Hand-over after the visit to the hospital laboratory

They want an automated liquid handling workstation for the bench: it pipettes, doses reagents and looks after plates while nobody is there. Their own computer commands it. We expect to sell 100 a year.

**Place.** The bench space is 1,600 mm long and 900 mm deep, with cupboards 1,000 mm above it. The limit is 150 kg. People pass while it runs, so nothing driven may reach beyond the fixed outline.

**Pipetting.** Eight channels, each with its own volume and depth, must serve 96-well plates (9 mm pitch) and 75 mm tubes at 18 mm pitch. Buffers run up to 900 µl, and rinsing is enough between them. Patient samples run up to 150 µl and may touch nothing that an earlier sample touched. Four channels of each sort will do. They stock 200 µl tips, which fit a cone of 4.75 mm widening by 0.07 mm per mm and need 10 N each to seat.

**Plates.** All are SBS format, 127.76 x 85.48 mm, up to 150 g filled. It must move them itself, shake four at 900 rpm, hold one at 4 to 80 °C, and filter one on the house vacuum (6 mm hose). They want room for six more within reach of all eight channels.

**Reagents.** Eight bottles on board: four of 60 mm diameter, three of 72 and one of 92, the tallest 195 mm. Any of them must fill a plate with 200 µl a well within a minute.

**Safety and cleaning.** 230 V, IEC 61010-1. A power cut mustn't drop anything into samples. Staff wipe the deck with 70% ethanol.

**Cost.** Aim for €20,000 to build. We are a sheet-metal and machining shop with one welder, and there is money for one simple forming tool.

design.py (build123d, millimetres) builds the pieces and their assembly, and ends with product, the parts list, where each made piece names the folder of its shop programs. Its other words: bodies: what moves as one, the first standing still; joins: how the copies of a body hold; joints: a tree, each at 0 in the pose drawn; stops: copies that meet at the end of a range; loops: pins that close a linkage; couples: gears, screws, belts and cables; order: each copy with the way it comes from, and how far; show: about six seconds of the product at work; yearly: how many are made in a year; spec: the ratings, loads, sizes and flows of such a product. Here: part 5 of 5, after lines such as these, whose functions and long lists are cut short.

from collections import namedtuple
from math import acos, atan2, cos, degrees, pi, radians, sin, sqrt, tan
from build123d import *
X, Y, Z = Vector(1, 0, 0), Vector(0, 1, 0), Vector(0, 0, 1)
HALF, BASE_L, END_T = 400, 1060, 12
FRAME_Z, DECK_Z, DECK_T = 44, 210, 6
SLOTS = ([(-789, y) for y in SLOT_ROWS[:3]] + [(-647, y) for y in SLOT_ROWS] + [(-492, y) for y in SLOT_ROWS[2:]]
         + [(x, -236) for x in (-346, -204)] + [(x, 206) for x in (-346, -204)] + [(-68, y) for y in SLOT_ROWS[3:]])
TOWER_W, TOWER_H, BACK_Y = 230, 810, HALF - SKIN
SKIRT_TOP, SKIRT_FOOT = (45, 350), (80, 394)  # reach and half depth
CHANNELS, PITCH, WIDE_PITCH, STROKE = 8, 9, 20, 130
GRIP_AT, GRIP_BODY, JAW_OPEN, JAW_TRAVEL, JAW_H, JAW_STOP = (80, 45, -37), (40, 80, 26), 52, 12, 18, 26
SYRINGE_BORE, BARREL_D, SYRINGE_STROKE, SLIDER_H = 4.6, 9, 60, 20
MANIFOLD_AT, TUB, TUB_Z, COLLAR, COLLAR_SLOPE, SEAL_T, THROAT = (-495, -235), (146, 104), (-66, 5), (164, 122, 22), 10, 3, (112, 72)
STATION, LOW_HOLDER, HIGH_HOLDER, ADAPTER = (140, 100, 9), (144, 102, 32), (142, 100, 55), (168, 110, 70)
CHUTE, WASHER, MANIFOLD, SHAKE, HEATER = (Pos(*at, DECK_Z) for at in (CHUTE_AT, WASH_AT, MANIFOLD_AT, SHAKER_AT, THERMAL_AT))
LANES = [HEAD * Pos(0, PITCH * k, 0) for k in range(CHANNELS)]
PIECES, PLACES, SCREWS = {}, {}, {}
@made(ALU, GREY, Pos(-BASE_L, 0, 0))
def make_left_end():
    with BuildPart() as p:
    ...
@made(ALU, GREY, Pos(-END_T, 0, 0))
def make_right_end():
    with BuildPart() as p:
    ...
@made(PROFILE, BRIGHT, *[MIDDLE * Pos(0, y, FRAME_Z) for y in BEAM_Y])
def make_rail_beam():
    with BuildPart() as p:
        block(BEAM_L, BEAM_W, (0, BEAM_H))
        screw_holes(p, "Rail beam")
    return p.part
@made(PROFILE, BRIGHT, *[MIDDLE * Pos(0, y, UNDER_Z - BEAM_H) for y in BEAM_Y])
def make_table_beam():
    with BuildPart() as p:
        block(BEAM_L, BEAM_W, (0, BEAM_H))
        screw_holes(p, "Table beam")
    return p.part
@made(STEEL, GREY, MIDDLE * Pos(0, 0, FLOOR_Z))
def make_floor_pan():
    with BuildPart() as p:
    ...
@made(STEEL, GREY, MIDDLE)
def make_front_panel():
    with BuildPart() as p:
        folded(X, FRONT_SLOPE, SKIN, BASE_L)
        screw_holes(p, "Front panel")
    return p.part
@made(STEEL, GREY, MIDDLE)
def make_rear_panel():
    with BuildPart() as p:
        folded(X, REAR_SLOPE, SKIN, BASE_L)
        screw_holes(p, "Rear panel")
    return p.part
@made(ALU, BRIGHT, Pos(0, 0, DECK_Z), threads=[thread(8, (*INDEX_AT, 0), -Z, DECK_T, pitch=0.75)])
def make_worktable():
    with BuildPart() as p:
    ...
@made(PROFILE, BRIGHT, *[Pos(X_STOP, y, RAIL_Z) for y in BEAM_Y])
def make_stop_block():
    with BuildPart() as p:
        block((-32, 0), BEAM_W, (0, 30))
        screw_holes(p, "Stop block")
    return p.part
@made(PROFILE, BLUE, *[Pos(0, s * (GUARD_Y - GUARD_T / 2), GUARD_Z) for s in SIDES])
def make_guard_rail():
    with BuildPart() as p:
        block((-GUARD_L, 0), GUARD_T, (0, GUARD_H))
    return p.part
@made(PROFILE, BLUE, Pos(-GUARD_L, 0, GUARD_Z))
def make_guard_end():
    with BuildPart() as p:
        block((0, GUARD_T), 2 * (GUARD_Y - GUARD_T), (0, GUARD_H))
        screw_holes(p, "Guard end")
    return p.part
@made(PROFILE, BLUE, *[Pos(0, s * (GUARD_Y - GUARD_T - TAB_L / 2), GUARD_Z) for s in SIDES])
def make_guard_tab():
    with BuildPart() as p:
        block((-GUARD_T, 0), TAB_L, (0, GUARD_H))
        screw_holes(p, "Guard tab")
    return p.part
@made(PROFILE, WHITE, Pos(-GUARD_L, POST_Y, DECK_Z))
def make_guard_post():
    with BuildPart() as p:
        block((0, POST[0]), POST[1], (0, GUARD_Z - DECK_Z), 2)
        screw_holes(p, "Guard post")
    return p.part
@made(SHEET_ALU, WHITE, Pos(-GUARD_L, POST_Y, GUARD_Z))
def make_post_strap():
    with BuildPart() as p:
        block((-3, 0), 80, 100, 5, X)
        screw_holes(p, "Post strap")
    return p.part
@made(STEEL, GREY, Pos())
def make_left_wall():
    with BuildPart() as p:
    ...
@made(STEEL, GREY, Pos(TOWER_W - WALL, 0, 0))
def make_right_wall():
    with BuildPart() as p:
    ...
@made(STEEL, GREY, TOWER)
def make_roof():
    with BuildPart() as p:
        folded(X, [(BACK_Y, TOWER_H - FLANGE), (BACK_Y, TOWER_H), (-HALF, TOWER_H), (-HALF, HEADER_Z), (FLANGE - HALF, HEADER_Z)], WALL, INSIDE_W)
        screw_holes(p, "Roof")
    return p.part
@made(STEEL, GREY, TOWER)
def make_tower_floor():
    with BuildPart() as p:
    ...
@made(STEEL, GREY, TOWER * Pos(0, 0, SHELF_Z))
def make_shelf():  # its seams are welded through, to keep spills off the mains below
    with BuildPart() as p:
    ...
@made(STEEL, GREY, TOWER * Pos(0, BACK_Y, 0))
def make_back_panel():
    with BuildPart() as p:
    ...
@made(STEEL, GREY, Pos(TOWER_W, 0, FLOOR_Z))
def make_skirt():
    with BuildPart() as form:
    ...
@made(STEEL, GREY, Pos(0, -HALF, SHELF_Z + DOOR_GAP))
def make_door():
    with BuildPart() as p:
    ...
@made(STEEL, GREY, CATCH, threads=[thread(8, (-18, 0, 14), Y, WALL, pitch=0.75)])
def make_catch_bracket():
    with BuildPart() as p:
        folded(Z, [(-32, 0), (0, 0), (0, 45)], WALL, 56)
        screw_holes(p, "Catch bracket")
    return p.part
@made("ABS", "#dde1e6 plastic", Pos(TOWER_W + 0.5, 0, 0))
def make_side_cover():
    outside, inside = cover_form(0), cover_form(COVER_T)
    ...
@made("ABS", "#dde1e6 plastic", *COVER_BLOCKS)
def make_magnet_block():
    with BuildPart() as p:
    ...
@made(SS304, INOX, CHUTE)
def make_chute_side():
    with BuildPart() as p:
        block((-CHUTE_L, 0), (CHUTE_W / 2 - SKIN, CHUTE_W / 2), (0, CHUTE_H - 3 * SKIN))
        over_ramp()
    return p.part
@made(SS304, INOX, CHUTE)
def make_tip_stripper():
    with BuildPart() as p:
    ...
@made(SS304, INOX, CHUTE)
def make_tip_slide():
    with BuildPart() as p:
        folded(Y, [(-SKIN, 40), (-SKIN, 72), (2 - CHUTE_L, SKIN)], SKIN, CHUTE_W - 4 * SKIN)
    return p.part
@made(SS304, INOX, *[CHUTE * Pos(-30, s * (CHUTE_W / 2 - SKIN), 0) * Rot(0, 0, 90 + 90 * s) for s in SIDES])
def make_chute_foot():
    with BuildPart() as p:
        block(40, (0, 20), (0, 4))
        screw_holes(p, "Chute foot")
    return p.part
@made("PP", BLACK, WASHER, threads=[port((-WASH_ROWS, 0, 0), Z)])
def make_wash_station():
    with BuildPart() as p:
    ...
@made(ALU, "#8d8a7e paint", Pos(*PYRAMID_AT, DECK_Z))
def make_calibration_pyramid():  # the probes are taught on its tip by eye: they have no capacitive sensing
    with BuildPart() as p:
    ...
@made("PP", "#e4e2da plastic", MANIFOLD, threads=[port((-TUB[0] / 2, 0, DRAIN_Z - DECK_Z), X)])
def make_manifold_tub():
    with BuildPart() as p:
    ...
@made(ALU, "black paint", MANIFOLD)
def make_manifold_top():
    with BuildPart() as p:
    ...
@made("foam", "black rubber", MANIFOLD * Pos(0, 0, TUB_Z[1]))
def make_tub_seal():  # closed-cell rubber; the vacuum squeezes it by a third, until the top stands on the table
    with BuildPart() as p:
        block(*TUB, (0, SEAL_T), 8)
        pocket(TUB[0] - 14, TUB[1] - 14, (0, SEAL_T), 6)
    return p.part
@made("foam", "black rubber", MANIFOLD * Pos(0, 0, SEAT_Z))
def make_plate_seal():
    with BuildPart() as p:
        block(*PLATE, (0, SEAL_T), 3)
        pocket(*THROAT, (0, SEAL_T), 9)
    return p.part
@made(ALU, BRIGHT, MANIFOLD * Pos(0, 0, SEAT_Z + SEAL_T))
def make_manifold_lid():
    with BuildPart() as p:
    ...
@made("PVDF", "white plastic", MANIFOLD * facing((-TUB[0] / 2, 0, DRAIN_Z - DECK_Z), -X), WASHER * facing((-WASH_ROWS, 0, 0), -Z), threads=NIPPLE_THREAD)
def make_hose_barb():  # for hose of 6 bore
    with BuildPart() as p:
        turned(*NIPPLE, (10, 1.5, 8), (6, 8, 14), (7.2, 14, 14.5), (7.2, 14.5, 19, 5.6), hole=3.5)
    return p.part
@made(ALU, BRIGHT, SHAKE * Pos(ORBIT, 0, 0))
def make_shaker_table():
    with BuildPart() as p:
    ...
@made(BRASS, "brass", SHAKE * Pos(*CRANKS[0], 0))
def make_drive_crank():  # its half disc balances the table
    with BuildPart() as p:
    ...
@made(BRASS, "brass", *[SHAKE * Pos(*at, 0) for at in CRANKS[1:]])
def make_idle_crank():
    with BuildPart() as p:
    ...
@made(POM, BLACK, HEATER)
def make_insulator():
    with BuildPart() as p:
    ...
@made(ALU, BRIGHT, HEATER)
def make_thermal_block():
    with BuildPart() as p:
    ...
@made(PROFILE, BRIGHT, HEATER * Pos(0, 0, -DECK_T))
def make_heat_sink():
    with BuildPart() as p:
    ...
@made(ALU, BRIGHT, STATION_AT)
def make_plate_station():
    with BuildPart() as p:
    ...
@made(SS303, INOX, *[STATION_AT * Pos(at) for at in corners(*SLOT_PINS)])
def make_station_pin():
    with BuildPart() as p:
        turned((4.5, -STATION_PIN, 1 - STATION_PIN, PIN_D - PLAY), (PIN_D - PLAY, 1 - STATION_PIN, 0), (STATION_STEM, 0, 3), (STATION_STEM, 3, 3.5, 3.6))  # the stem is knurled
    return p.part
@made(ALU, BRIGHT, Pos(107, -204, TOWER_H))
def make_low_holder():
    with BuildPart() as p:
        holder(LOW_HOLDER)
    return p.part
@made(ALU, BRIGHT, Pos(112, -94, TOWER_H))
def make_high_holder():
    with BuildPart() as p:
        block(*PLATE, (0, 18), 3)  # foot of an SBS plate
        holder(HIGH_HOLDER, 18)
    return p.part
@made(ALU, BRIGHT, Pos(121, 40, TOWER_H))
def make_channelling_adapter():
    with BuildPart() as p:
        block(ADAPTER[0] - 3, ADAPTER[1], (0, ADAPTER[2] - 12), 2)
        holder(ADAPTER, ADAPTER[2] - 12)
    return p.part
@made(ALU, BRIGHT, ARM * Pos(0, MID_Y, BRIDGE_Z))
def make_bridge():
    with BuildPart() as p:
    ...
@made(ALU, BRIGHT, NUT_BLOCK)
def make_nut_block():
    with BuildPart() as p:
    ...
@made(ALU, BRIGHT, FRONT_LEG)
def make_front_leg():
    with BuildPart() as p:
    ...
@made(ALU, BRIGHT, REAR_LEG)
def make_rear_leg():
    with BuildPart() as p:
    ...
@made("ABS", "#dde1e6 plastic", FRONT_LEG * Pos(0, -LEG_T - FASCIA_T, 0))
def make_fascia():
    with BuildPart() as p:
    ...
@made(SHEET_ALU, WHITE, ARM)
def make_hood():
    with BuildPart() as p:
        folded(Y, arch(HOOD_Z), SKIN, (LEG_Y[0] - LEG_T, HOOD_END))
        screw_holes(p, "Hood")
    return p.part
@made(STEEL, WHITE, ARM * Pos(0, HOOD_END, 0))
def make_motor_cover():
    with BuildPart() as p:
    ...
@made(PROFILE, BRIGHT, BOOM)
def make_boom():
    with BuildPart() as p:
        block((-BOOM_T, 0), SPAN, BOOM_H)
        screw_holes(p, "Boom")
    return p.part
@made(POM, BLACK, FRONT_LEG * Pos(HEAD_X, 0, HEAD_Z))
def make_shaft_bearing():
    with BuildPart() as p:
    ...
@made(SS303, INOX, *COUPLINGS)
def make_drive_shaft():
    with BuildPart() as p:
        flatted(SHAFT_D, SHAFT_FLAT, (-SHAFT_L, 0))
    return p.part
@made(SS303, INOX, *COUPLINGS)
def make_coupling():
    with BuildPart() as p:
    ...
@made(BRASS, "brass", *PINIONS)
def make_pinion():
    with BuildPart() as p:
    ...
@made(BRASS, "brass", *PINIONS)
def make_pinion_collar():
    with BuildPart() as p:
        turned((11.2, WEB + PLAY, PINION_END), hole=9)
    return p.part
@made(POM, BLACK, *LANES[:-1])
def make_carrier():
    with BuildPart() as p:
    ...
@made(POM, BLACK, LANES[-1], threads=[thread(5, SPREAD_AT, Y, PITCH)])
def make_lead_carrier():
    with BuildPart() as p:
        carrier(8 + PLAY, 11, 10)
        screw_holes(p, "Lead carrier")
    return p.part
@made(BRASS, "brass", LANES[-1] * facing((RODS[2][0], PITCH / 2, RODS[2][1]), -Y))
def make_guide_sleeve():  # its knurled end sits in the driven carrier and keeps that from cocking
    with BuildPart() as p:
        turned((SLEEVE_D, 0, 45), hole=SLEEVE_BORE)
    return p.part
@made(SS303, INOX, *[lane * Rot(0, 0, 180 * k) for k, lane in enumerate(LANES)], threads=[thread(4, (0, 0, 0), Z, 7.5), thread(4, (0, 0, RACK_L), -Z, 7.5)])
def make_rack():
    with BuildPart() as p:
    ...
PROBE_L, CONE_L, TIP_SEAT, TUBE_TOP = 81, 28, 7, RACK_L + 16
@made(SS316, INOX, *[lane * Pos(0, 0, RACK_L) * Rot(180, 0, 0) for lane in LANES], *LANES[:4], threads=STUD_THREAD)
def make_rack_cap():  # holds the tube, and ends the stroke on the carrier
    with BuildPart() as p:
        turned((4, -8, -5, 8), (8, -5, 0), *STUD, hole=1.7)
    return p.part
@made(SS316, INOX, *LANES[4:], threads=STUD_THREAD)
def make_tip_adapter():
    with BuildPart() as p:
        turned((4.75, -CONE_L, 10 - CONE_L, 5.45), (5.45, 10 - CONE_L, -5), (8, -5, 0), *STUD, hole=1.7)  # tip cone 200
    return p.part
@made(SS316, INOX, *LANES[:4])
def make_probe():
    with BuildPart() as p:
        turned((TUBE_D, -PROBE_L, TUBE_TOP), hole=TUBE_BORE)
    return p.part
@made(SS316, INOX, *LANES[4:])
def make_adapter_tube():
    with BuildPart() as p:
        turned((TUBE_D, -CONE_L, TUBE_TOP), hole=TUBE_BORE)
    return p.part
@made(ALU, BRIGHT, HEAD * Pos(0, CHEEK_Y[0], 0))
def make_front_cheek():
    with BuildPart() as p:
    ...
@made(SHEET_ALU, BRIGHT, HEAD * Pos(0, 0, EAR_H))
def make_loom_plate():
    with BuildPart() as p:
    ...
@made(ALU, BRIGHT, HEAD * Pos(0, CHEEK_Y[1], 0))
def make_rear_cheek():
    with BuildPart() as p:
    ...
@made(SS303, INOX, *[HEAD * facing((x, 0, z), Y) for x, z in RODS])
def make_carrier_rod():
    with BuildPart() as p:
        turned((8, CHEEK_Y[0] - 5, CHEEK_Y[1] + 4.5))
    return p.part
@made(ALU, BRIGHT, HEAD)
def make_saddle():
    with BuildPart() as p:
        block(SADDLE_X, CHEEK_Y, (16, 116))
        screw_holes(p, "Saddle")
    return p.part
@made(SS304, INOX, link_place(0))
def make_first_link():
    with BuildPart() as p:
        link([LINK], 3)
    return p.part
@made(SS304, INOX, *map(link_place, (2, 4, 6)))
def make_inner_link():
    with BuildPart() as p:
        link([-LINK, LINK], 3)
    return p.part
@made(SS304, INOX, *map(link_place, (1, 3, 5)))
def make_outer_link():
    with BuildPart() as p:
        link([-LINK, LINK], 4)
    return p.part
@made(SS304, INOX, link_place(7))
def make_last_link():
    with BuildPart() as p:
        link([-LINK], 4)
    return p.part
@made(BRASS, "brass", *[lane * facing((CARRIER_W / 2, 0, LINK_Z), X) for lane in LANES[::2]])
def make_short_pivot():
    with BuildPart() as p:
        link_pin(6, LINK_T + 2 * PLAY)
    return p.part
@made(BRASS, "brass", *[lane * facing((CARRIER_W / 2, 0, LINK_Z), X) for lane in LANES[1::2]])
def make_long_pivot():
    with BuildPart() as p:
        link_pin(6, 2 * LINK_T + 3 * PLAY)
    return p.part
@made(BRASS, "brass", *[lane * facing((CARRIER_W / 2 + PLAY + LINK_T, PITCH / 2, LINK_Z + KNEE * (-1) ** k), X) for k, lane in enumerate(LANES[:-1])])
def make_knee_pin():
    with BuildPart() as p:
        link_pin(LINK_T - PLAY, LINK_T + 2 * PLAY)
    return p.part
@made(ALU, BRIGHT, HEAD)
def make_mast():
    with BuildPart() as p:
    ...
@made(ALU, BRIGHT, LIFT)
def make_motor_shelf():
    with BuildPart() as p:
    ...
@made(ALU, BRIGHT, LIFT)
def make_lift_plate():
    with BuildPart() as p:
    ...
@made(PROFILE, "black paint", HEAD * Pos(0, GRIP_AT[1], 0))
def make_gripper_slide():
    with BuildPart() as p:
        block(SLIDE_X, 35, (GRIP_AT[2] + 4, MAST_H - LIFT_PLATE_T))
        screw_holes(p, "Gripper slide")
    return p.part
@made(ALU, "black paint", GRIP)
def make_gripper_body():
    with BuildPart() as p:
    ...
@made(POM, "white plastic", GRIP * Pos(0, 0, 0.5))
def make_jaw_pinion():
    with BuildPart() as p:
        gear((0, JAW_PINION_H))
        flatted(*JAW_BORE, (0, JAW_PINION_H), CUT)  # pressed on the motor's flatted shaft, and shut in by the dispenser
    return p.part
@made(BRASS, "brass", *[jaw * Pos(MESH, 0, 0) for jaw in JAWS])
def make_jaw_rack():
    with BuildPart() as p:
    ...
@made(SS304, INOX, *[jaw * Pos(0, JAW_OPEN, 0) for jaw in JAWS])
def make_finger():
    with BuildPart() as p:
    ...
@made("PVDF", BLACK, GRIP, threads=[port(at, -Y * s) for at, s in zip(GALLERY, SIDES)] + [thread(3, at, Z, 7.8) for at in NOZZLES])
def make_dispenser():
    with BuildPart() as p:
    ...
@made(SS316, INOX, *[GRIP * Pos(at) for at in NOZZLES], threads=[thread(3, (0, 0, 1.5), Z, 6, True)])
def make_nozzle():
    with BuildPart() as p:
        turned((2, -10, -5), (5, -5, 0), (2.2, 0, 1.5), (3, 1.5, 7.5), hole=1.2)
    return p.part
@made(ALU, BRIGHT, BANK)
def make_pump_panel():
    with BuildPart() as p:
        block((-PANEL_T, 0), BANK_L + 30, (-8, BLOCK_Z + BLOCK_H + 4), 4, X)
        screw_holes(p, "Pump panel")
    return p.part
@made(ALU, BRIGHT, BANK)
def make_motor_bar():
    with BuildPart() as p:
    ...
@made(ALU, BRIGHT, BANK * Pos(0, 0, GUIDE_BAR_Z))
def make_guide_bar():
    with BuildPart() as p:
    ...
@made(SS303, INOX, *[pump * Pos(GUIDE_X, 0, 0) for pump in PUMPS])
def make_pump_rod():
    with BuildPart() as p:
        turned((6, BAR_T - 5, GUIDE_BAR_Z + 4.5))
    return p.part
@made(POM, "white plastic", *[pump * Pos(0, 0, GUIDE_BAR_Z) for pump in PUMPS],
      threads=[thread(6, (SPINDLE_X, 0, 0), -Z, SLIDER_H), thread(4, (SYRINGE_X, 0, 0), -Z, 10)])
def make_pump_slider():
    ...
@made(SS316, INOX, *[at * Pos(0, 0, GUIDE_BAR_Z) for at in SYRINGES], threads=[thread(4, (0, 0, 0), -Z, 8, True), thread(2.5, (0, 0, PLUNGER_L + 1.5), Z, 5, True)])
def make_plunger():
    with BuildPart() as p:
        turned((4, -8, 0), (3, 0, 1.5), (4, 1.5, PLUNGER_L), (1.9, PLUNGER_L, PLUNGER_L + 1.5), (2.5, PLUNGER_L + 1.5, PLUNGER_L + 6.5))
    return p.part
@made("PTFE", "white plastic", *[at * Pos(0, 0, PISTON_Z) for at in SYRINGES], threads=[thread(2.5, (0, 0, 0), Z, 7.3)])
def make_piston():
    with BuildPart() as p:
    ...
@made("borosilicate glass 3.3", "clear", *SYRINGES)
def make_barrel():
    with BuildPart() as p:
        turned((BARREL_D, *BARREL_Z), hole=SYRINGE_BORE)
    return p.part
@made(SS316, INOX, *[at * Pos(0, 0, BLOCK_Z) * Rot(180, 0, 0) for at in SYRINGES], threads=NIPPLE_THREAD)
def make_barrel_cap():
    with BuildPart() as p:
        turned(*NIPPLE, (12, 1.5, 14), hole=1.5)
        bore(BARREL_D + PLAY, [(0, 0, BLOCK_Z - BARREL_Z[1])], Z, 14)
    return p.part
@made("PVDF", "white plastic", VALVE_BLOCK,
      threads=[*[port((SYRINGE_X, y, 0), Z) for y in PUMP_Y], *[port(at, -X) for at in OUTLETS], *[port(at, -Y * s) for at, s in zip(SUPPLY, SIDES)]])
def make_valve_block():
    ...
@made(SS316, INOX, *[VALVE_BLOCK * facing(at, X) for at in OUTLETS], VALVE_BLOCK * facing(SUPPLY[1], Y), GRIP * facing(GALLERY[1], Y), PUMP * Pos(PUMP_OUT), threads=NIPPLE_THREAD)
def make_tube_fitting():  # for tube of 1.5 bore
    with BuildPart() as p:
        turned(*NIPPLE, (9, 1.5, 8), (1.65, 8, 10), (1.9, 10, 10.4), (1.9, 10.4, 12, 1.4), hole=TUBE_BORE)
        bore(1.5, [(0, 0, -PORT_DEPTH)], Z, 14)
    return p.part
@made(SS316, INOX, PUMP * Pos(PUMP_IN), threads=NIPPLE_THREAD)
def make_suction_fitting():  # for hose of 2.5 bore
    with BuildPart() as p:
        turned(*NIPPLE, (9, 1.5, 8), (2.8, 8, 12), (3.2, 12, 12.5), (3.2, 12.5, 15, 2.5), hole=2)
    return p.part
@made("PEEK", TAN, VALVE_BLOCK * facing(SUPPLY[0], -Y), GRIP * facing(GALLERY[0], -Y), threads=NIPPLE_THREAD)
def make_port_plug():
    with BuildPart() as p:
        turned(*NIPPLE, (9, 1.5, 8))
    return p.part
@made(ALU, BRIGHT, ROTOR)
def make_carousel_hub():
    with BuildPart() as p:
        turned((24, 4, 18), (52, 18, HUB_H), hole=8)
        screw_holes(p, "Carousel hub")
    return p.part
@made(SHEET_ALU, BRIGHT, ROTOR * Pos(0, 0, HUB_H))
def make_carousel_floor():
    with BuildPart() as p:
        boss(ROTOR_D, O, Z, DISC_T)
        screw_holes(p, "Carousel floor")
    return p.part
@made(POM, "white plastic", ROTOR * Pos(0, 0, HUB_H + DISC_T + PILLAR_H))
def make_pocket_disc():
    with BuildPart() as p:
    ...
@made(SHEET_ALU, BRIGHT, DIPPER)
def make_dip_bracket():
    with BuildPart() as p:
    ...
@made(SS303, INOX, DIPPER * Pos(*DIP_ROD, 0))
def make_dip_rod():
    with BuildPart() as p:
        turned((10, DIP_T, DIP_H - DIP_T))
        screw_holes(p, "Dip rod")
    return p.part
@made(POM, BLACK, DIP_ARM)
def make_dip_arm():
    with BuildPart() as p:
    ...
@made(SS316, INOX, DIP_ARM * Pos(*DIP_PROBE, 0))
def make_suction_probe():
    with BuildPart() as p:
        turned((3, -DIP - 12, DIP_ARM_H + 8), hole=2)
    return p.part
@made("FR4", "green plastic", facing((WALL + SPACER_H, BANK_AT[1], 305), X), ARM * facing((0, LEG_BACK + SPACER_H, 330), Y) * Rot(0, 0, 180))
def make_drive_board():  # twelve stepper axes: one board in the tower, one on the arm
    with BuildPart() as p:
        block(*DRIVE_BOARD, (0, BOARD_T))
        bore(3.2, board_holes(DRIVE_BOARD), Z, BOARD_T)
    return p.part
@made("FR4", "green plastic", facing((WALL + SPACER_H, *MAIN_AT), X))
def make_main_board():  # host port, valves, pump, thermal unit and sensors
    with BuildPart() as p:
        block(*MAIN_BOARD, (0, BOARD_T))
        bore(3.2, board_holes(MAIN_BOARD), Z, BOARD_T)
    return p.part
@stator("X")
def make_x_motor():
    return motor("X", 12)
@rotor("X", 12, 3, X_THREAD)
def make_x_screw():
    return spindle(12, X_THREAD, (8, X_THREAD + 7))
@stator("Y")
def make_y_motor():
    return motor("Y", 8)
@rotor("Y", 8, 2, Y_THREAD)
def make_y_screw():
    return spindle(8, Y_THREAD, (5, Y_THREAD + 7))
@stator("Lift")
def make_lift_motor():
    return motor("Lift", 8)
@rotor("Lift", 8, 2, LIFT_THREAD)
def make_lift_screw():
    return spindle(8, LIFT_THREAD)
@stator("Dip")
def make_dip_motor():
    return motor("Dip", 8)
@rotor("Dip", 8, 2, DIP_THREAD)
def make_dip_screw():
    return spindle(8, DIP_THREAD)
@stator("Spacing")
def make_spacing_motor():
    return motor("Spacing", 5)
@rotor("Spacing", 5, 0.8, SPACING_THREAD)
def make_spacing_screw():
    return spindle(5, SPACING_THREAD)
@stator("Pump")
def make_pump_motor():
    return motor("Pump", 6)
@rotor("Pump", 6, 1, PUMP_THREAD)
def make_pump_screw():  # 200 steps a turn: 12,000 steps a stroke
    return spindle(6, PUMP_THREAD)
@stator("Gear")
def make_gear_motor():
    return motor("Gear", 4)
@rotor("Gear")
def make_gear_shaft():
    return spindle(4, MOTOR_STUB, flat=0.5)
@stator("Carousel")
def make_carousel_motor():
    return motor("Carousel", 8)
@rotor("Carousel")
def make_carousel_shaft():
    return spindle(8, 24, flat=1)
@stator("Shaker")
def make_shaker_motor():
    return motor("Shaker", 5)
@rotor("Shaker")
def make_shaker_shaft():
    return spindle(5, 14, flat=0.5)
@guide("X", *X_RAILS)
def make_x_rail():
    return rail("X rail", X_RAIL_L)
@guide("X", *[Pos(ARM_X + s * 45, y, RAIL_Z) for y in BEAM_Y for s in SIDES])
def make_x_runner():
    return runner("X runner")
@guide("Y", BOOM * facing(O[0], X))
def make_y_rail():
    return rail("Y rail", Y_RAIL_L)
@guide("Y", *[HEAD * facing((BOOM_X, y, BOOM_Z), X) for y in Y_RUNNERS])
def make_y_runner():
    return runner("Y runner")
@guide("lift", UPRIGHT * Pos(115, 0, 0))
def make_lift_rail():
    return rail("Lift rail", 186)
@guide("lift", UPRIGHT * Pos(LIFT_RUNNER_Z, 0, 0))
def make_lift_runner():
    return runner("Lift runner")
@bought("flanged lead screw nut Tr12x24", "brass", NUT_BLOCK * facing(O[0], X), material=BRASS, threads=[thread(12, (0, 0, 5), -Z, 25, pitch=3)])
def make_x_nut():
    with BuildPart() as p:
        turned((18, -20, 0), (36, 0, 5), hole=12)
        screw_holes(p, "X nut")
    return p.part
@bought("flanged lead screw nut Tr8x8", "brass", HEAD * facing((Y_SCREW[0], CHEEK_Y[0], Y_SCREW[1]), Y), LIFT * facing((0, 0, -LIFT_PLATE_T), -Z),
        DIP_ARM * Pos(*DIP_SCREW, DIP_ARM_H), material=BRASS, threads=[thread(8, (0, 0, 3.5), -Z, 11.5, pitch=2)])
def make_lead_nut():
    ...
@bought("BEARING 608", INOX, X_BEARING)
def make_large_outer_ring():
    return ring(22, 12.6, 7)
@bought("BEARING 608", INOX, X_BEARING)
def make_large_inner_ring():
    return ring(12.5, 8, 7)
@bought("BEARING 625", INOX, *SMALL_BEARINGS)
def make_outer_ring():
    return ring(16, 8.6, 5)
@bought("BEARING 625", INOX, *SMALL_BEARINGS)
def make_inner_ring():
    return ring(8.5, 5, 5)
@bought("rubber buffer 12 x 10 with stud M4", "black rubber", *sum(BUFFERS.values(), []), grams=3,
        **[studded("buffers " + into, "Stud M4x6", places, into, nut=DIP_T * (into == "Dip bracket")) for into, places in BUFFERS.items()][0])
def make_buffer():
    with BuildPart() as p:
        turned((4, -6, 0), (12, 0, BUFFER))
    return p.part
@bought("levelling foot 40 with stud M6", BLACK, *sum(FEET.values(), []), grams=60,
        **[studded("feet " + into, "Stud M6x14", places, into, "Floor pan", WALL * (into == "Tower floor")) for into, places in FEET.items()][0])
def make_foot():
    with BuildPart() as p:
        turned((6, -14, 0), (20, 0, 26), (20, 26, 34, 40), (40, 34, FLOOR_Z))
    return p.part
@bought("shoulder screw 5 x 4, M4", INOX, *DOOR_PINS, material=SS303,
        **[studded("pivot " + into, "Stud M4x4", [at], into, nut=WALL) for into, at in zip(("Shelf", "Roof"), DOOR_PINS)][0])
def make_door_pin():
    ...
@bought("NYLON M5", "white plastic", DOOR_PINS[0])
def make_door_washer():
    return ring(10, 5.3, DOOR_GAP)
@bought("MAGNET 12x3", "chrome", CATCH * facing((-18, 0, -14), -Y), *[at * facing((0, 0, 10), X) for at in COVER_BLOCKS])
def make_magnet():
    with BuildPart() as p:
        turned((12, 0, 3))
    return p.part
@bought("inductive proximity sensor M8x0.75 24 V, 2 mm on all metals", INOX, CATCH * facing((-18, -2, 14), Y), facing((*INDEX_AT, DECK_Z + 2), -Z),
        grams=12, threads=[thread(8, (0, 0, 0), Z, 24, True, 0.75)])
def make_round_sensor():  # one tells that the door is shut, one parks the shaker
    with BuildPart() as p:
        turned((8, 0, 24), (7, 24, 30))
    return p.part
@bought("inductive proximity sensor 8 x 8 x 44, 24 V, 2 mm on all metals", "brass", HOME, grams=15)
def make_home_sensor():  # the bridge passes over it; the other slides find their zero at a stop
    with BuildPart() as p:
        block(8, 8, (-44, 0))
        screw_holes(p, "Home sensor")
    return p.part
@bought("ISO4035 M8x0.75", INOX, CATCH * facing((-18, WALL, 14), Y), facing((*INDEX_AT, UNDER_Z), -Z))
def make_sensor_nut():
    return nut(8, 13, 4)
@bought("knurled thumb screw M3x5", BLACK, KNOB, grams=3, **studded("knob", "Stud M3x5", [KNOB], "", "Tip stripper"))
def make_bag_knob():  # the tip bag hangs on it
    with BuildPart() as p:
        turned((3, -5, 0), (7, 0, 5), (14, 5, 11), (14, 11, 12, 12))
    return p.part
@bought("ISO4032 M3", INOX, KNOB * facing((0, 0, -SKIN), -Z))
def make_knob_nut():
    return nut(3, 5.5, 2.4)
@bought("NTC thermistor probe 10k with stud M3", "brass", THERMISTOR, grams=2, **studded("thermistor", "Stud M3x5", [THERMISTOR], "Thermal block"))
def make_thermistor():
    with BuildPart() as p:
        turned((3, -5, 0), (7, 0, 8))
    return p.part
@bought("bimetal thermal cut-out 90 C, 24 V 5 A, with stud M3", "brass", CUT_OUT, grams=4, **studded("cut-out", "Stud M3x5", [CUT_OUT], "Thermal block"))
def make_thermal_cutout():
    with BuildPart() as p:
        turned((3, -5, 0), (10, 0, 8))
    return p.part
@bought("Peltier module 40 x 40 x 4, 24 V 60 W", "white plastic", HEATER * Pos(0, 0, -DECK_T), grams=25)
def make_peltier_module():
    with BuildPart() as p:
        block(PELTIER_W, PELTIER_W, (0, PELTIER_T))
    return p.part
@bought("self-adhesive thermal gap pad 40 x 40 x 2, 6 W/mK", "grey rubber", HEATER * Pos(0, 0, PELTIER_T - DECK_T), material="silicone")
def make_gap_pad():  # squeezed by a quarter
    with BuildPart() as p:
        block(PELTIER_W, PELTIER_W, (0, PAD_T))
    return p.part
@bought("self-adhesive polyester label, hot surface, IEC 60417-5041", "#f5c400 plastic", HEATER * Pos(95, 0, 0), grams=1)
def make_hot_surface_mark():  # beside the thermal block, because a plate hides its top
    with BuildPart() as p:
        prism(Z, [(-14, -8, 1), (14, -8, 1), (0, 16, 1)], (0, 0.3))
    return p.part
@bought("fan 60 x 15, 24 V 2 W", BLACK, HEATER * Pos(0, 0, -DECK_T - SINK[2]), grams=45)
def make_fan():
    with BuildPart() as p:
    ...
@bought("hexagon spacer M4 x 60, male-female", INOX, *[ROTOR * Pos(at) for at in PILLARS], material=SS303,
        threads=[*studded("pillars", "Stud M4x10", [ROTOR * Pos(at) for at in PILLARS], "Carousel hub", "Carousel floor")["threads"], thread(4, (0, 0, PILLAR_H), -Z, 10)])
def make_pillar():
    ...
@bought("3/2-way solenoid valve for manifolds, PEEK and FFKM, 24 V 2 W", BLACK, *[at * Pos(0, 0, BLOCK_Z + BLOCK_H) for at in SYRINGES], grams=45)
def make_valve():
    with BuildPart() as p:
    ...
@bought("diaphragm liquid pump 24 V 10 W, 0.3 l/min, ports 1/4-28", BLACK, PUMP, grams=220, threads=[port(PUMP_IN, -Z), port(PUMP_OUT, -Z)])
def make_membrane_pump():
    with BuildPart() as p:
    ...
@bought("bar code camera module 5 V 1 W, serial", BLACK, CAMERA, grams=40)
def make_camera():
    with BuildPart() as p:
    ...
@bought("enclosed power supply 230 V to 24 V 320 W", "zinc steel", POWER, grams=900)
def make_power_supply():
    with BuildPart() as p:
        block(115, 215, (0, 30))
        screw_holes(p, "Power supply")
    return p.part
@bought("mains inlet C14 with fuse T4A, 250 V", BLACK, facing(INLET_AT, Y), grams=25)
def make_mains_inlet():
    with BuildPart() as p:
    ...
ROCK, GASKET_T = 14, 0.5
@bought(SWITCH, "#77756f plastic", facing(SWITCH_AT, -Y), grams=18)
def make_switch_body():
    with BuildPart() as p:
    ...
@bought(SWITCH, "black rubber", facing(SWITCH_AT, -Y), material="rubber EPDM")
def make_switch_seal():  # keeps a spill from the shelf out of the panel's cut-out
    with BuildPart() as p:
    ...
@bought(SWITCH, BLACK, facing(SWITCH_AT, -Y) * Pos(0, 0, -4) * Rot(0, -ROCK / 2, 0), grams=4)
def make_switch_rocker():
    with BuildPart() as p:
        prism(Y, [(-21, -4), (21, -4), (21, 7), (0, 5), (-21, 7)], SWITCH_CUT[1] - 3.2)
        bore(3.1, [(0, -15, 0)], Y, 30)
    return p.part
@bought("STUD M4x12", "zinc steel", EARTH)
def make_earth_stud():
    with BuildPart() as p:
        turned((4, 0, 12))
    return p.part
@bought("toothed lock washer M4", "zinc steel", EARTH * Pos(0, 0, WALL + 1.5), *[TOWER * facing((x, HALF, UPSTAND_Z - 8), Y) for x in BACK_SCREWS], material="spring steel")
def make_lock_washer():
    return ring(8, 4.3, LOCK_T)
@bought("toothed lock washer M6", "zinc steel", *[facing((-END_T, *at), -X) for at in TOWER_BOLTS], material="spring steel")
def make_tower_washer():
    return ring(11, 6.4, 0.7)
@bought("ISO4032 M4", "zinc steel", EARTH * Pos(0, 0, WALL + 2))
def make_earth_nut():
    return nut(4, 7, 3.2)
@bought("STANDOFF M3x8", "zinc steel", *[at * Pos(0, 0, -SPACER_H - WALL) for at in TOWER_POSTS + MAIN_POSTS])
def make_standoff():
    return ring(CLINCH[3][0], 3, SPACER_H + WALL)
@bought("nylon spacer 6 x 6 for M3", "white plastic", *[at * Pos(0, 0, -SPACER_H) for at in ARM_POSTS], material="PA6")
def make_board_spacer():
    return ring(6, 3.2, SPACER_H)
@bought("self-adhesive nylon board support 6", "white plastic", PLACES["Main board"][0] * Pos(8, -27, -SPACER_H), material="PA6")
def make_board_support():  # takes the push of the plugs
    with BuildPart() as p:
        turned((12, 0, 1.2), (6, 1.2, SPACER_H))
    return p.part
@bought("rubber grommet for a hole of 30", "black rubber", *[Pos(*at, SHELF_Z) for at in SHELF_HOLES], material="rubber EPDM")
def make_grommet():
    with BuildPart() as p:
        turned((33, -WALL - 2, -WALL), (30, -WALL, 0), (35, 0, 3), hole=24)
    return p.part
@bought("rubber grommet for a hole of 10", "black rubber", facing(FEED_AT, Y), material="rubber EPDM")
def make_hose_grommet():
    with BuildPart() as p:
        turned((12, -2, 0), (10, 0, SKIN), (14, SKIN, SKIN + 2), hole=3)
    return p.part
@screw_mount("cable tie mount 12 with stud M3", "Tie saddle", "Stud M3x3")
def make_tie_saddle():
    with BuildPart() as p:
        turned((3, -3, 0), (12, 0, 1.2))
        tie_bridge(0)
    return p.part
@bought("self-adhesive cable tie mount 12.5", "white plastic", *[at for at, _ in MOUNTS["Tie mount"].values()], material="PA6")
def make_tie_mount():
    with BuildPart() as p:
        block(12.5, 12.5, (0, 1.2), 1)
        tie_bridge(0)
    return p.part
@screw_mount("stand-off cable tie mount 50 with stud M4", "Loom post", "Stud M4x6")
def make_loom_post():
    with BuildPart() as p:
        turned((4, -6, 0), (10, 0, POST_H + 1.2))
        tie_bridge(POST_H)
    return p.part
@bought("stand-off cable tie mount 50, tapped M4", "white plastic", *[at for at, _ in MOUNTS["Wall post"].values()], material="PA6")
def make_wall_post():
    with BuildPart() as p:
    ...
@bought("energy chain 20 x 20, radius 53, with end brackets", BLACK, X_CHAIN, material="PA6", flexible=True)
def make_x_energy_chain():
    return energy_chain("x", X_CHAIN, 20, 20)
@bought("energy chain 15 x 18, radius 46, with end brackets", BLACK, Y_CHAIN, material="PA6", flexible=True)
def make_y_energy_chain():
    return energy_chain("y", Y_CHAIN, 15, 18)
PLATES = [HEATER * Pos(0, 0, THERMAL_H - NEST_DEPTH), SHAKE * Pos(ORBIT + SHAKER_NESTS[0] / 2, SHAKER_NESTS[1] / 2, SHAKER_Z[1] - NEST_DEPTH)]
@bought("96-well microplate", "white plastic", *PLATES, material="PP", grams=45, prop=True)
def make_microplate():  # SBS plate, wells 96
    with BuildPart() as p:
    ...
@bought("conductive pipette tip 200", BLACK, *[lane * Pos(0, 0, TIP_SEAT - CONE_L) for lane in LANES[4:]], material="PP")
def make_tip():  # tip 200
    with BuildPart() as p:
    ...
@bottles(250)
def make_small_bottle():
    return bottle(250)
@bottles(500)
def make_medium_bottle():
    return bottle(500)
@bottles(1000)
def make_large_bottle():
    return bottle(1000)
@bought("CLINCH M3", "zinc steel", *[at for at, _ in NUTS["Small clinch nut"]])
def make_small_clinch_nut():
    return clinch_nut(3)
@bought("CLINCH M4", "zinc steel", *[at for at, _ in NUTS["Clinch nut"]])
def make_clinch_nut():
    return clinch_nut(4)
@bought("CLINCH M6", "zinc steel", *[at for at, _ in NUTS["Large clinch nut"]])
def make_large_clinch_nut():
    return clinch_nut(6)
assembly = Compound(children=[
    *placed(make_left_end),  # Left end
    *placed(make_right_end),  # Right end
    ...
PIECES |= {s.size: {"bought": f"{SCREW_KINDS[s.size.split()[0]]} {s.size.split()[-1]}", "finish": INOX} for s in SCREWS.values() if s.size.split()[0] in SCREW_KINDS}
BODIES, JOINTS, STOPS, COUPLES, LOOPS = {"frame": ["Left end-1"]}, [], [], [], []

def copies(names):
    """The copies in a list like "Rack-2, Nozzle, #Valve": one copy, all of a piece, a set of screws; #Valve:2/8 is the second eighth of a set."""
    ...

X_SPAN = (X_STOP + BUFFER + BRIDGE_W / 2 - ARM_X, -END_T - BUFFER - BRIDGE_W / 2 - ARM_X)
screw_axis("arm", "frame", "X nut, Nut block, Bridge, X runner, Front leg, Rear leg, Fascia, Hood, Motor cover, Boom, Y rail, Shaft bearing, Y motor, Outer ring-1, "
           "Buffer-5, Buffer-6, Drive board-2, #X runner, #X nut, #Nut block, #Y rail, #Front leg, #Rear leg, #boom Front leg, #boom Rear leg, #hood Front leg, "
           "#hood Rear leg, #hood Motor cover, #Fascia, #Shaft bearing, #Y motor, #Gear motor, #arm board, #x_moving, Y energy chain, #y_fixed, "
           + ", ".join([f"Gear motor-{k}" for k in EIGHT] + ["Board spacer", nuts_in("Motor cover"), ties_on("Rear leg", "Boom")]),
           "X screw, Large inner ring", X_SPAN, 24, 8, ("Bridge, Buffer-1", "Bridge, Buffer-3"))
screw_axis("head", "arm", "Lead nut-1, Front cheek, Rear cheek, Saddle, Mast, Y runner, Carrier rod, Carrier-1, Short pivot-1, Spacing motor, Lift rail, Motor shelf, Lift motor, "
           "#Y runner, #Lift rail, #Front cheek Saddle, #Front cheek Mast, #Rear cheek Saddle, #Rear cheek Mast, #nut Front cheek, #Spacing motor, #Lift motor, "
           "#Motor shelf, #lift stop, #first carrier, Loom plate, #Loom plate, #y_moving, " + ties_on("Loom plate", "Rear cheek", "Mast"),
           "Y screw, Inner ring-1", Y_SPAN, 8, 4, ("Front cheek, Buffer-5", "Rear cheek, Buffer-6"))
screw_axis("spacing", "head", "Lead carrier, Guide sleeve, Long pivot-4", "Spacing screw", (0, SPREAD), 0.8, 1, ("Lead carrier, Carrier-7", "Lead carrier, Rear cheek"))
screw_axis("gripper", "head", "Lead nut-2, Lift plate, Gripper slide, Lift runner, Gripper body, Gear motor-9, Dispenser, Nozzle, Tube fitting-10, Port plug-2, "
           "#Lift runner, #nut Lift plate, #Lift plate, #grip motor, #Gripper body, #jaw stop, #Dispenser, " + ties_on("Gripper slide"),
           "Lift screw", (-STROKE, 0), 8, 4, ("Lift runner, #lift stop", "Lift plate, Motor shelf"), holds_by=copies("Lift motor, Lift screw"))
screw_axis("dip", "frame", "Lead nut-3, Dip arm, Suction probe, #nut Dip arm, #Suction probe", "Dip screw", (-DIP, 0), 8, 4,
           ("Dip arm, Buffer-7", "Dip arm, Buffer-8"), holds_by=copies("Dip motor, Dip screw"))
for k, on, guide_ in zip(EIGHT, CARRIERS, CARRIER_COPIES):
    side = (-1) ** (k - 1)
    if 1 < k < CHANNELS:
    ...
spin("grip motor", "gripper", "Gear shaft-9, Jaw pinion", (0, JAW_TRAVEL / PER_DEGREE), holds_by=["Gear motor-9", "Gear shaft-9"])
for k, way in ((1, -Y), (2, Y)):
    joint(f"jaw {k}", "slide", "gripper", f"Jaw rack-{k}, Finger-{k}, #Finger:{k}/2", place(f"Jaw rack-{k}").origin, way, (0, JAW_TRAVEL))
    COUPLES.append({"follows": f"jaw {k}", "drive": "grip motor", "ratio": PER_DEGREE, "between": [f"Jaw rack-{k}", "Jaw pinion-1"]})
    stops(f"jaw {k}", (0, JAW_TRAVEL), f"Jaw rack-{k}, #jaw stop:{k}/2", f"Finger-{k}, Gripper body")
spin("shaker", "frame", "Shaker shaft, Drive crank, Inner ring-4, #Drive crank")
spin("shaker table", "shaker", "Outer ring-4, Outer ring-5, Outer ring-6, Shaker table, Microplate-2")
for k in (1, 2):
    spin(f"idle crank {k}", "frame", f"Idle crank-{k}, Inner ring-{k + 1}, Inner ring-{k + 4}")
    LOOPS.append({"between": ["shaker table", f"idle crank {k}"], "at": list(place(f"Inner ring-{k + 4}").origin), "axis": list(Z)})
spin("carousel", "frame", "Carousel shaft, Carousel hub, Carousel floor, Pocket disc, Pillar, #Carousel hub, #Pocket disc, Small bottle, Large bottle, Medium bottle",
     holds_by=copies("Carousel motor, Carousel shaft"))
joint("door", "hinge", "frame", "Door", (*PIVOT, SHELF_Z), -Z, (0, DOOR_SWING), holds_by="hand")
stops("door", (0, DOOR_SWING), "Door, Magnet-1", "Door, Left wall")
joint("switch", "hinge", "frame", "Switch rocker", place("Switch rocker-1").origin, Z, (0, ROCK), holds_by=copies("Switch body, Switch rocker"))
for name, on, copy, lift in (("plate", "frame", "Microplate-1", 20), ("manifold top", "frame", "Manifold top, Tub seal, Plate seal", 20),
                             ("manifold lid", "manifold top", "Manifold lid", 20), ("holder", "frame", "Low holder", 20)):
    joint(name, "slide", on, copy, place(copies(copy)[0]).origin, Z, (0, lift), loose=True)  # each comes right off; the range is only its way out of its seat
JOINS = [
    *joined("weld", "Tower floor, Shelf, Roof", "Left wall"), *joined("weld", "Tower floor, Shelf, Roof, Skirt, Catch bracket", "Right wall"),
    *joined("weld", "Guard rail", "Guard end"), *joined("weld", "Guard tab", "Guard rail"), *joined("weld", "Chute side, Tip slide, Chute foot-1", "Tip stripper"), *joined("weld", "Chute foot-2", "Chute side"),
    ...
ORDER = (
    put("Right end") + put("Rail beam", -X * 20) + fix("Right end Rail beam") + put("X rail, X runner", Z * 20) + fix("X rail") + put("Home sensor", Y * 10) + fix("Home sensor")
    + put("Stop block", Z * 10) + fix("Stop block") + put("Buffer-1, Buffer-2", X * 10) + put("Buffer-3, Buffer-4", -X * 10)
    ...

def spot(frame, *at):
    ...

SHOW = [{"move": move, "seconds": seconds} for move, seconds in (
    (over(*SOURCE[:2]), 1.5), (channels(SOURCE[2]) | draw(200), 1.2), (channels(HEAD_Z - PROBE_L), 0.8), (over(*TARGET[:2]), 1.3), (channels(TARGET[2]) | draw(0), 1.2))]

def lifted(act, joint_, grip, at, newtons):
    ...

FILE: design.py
ACTS = [
    {"act": "key press", "joint": "switch", "from": 0, "to": ROCK, "grip": "Switch rocker-1", "at": spot(PLACES["Switch rocker"][0], 17, 0, 6.6),
     "by": [["Switch rocker-1", "Switch body-1"]], "curve": [[0, 1], [5, 4], [9, 0], [ROCK, 1]], "source": "worked"},
    {"act": "door", "joint": "door", "from": 0, "to": 110, "grip": "Door-1", "at": [TOWER_W, 8 - HALF, 470], "by": ["Magnet-1"],
     "curve": [[0, 15], [1, 2], [4, 0.3], [110, 0.3]], "source": "worked"},
    {"act": "lift a full bottle from the carousel", "mate": "bottle 500 ml", "grip": "Medium bottle-2", "at": spot(PLACES["Medium bottle"][1], 0, -15, 158),
     "curve": [[0, 5.4], [70, 5.4]], "source": "worked"},
    lifted("lift the plate from its nest", "plate", "Microplate-1", spot(PLATES[0], 0, -40.75, 9), 0.5),
    lifted("lift the manifold lid", "manifold lid", "Manifold lid-1", spot(PLACES["Manifold lid"][0], 0, -3, 4), 1.6),
    lifted("lift the manifold top", "manifold top", "Manifold top-1", spot(MANIFOLD, 0, -COLLAR[1] / 2, 7), 6),
    lifted("lift a plate holder", "holder", "Low holder-1", spot(PLACES["Low holder"][0], 0, -LOW_HOLDER[1] / 2, 20), 5)]

SPEC = {
    "size": [BASE_L + TOWER_W + SKIRT_FOOT[0], 2 * HALF, TOWER_H + ADAPTER[2]], "grams": 130000, "volts": 230, "watts": 320, "range_c": [4, 80], "rpm": 900,
    "mates": [*[[copy, "SBS nest"] for copy in copies("Shaker table, Thermal block, Manifold top, Plate station, Low holder")],
              ["Microplate-1", "SBS plate"], ["Microplate-1", "wells 96"], ["Wash station-1", "pitch 9"], ["Tip adapter-1", "tip cone 200"], ["Tip-1", "tip 200"],
              ["Valve block-1", "1/4-28 port"], ["Tube fitting-1", "1/4-28 fitting"]],
    "wetted": copies("Probe-1, Adapter tube-1, Tip-1, Barrel-1, Barrel cap-1, Piston-1, Valve block, Tube fitting-1, Suction probe, Dispenser, Nozzle-1, Wash station, Manifold tub"),
    "meets": ["water", "ethanol"], "loads": [{"on": "Worktable-1", "newtons": 150, "way": list(-Z), "at": [*SLOTS[5], DECK_Z]}],
    "work": [{"drive": "arm motor", "by": "motor", "out": "arm", "travel": X_SPAN[1] - X_SPAN[0], "newtons": 60, "rated": 800},  # at the driver's 1 A
             {"drive": "head motor", "by": "motor", "out": "head", "travel": 440, "newtons": 30, "rated": 400},
             {"drive": "z5 motor", "by": "motor", "out": "z5", "travel": STROKE, "newtons": 12, "rated": 150},
             {"drive": "syringe 1 motor", "by": "motor", "out": "syringe 1", "travel": SYRINGE_STROKE, "newtons": 15, "rated": 60},
             {"drive": "grip motor", "by": "motor", "out": "jaw 1", "travel": JAW_TRAVEL, "newtons": 8, "rated": 150}],
    "flows": [{"of": "water", "bar": 2, "in": spot(LANES[0], 0, 0, TUBE_TOP - 1), "out": spot(LANES[0], 0, 0, 1 - PROBE_L), "bore": 0.8},
              {"of": "water", "bar": 1, "in": spot(PLACES["Tube fitting"][-2], 0, 0, 11), "out": spot(PLACES["Nozzle"][0], 0, 0, -9), "bore": 0.8}],
    "acts": ACTS}

product = {
    "name": "Eight-channel liquid handling workstation", "yearly": 100, "pieces": PIECES, "bodies": BODIES, "joins": JOINS, "joints": JOINTS, "stops": STOPS,
    "couples": COUPLES, "loops": LOOPS, "order": ORDER, "show": SHOW, "spec": SPEC}
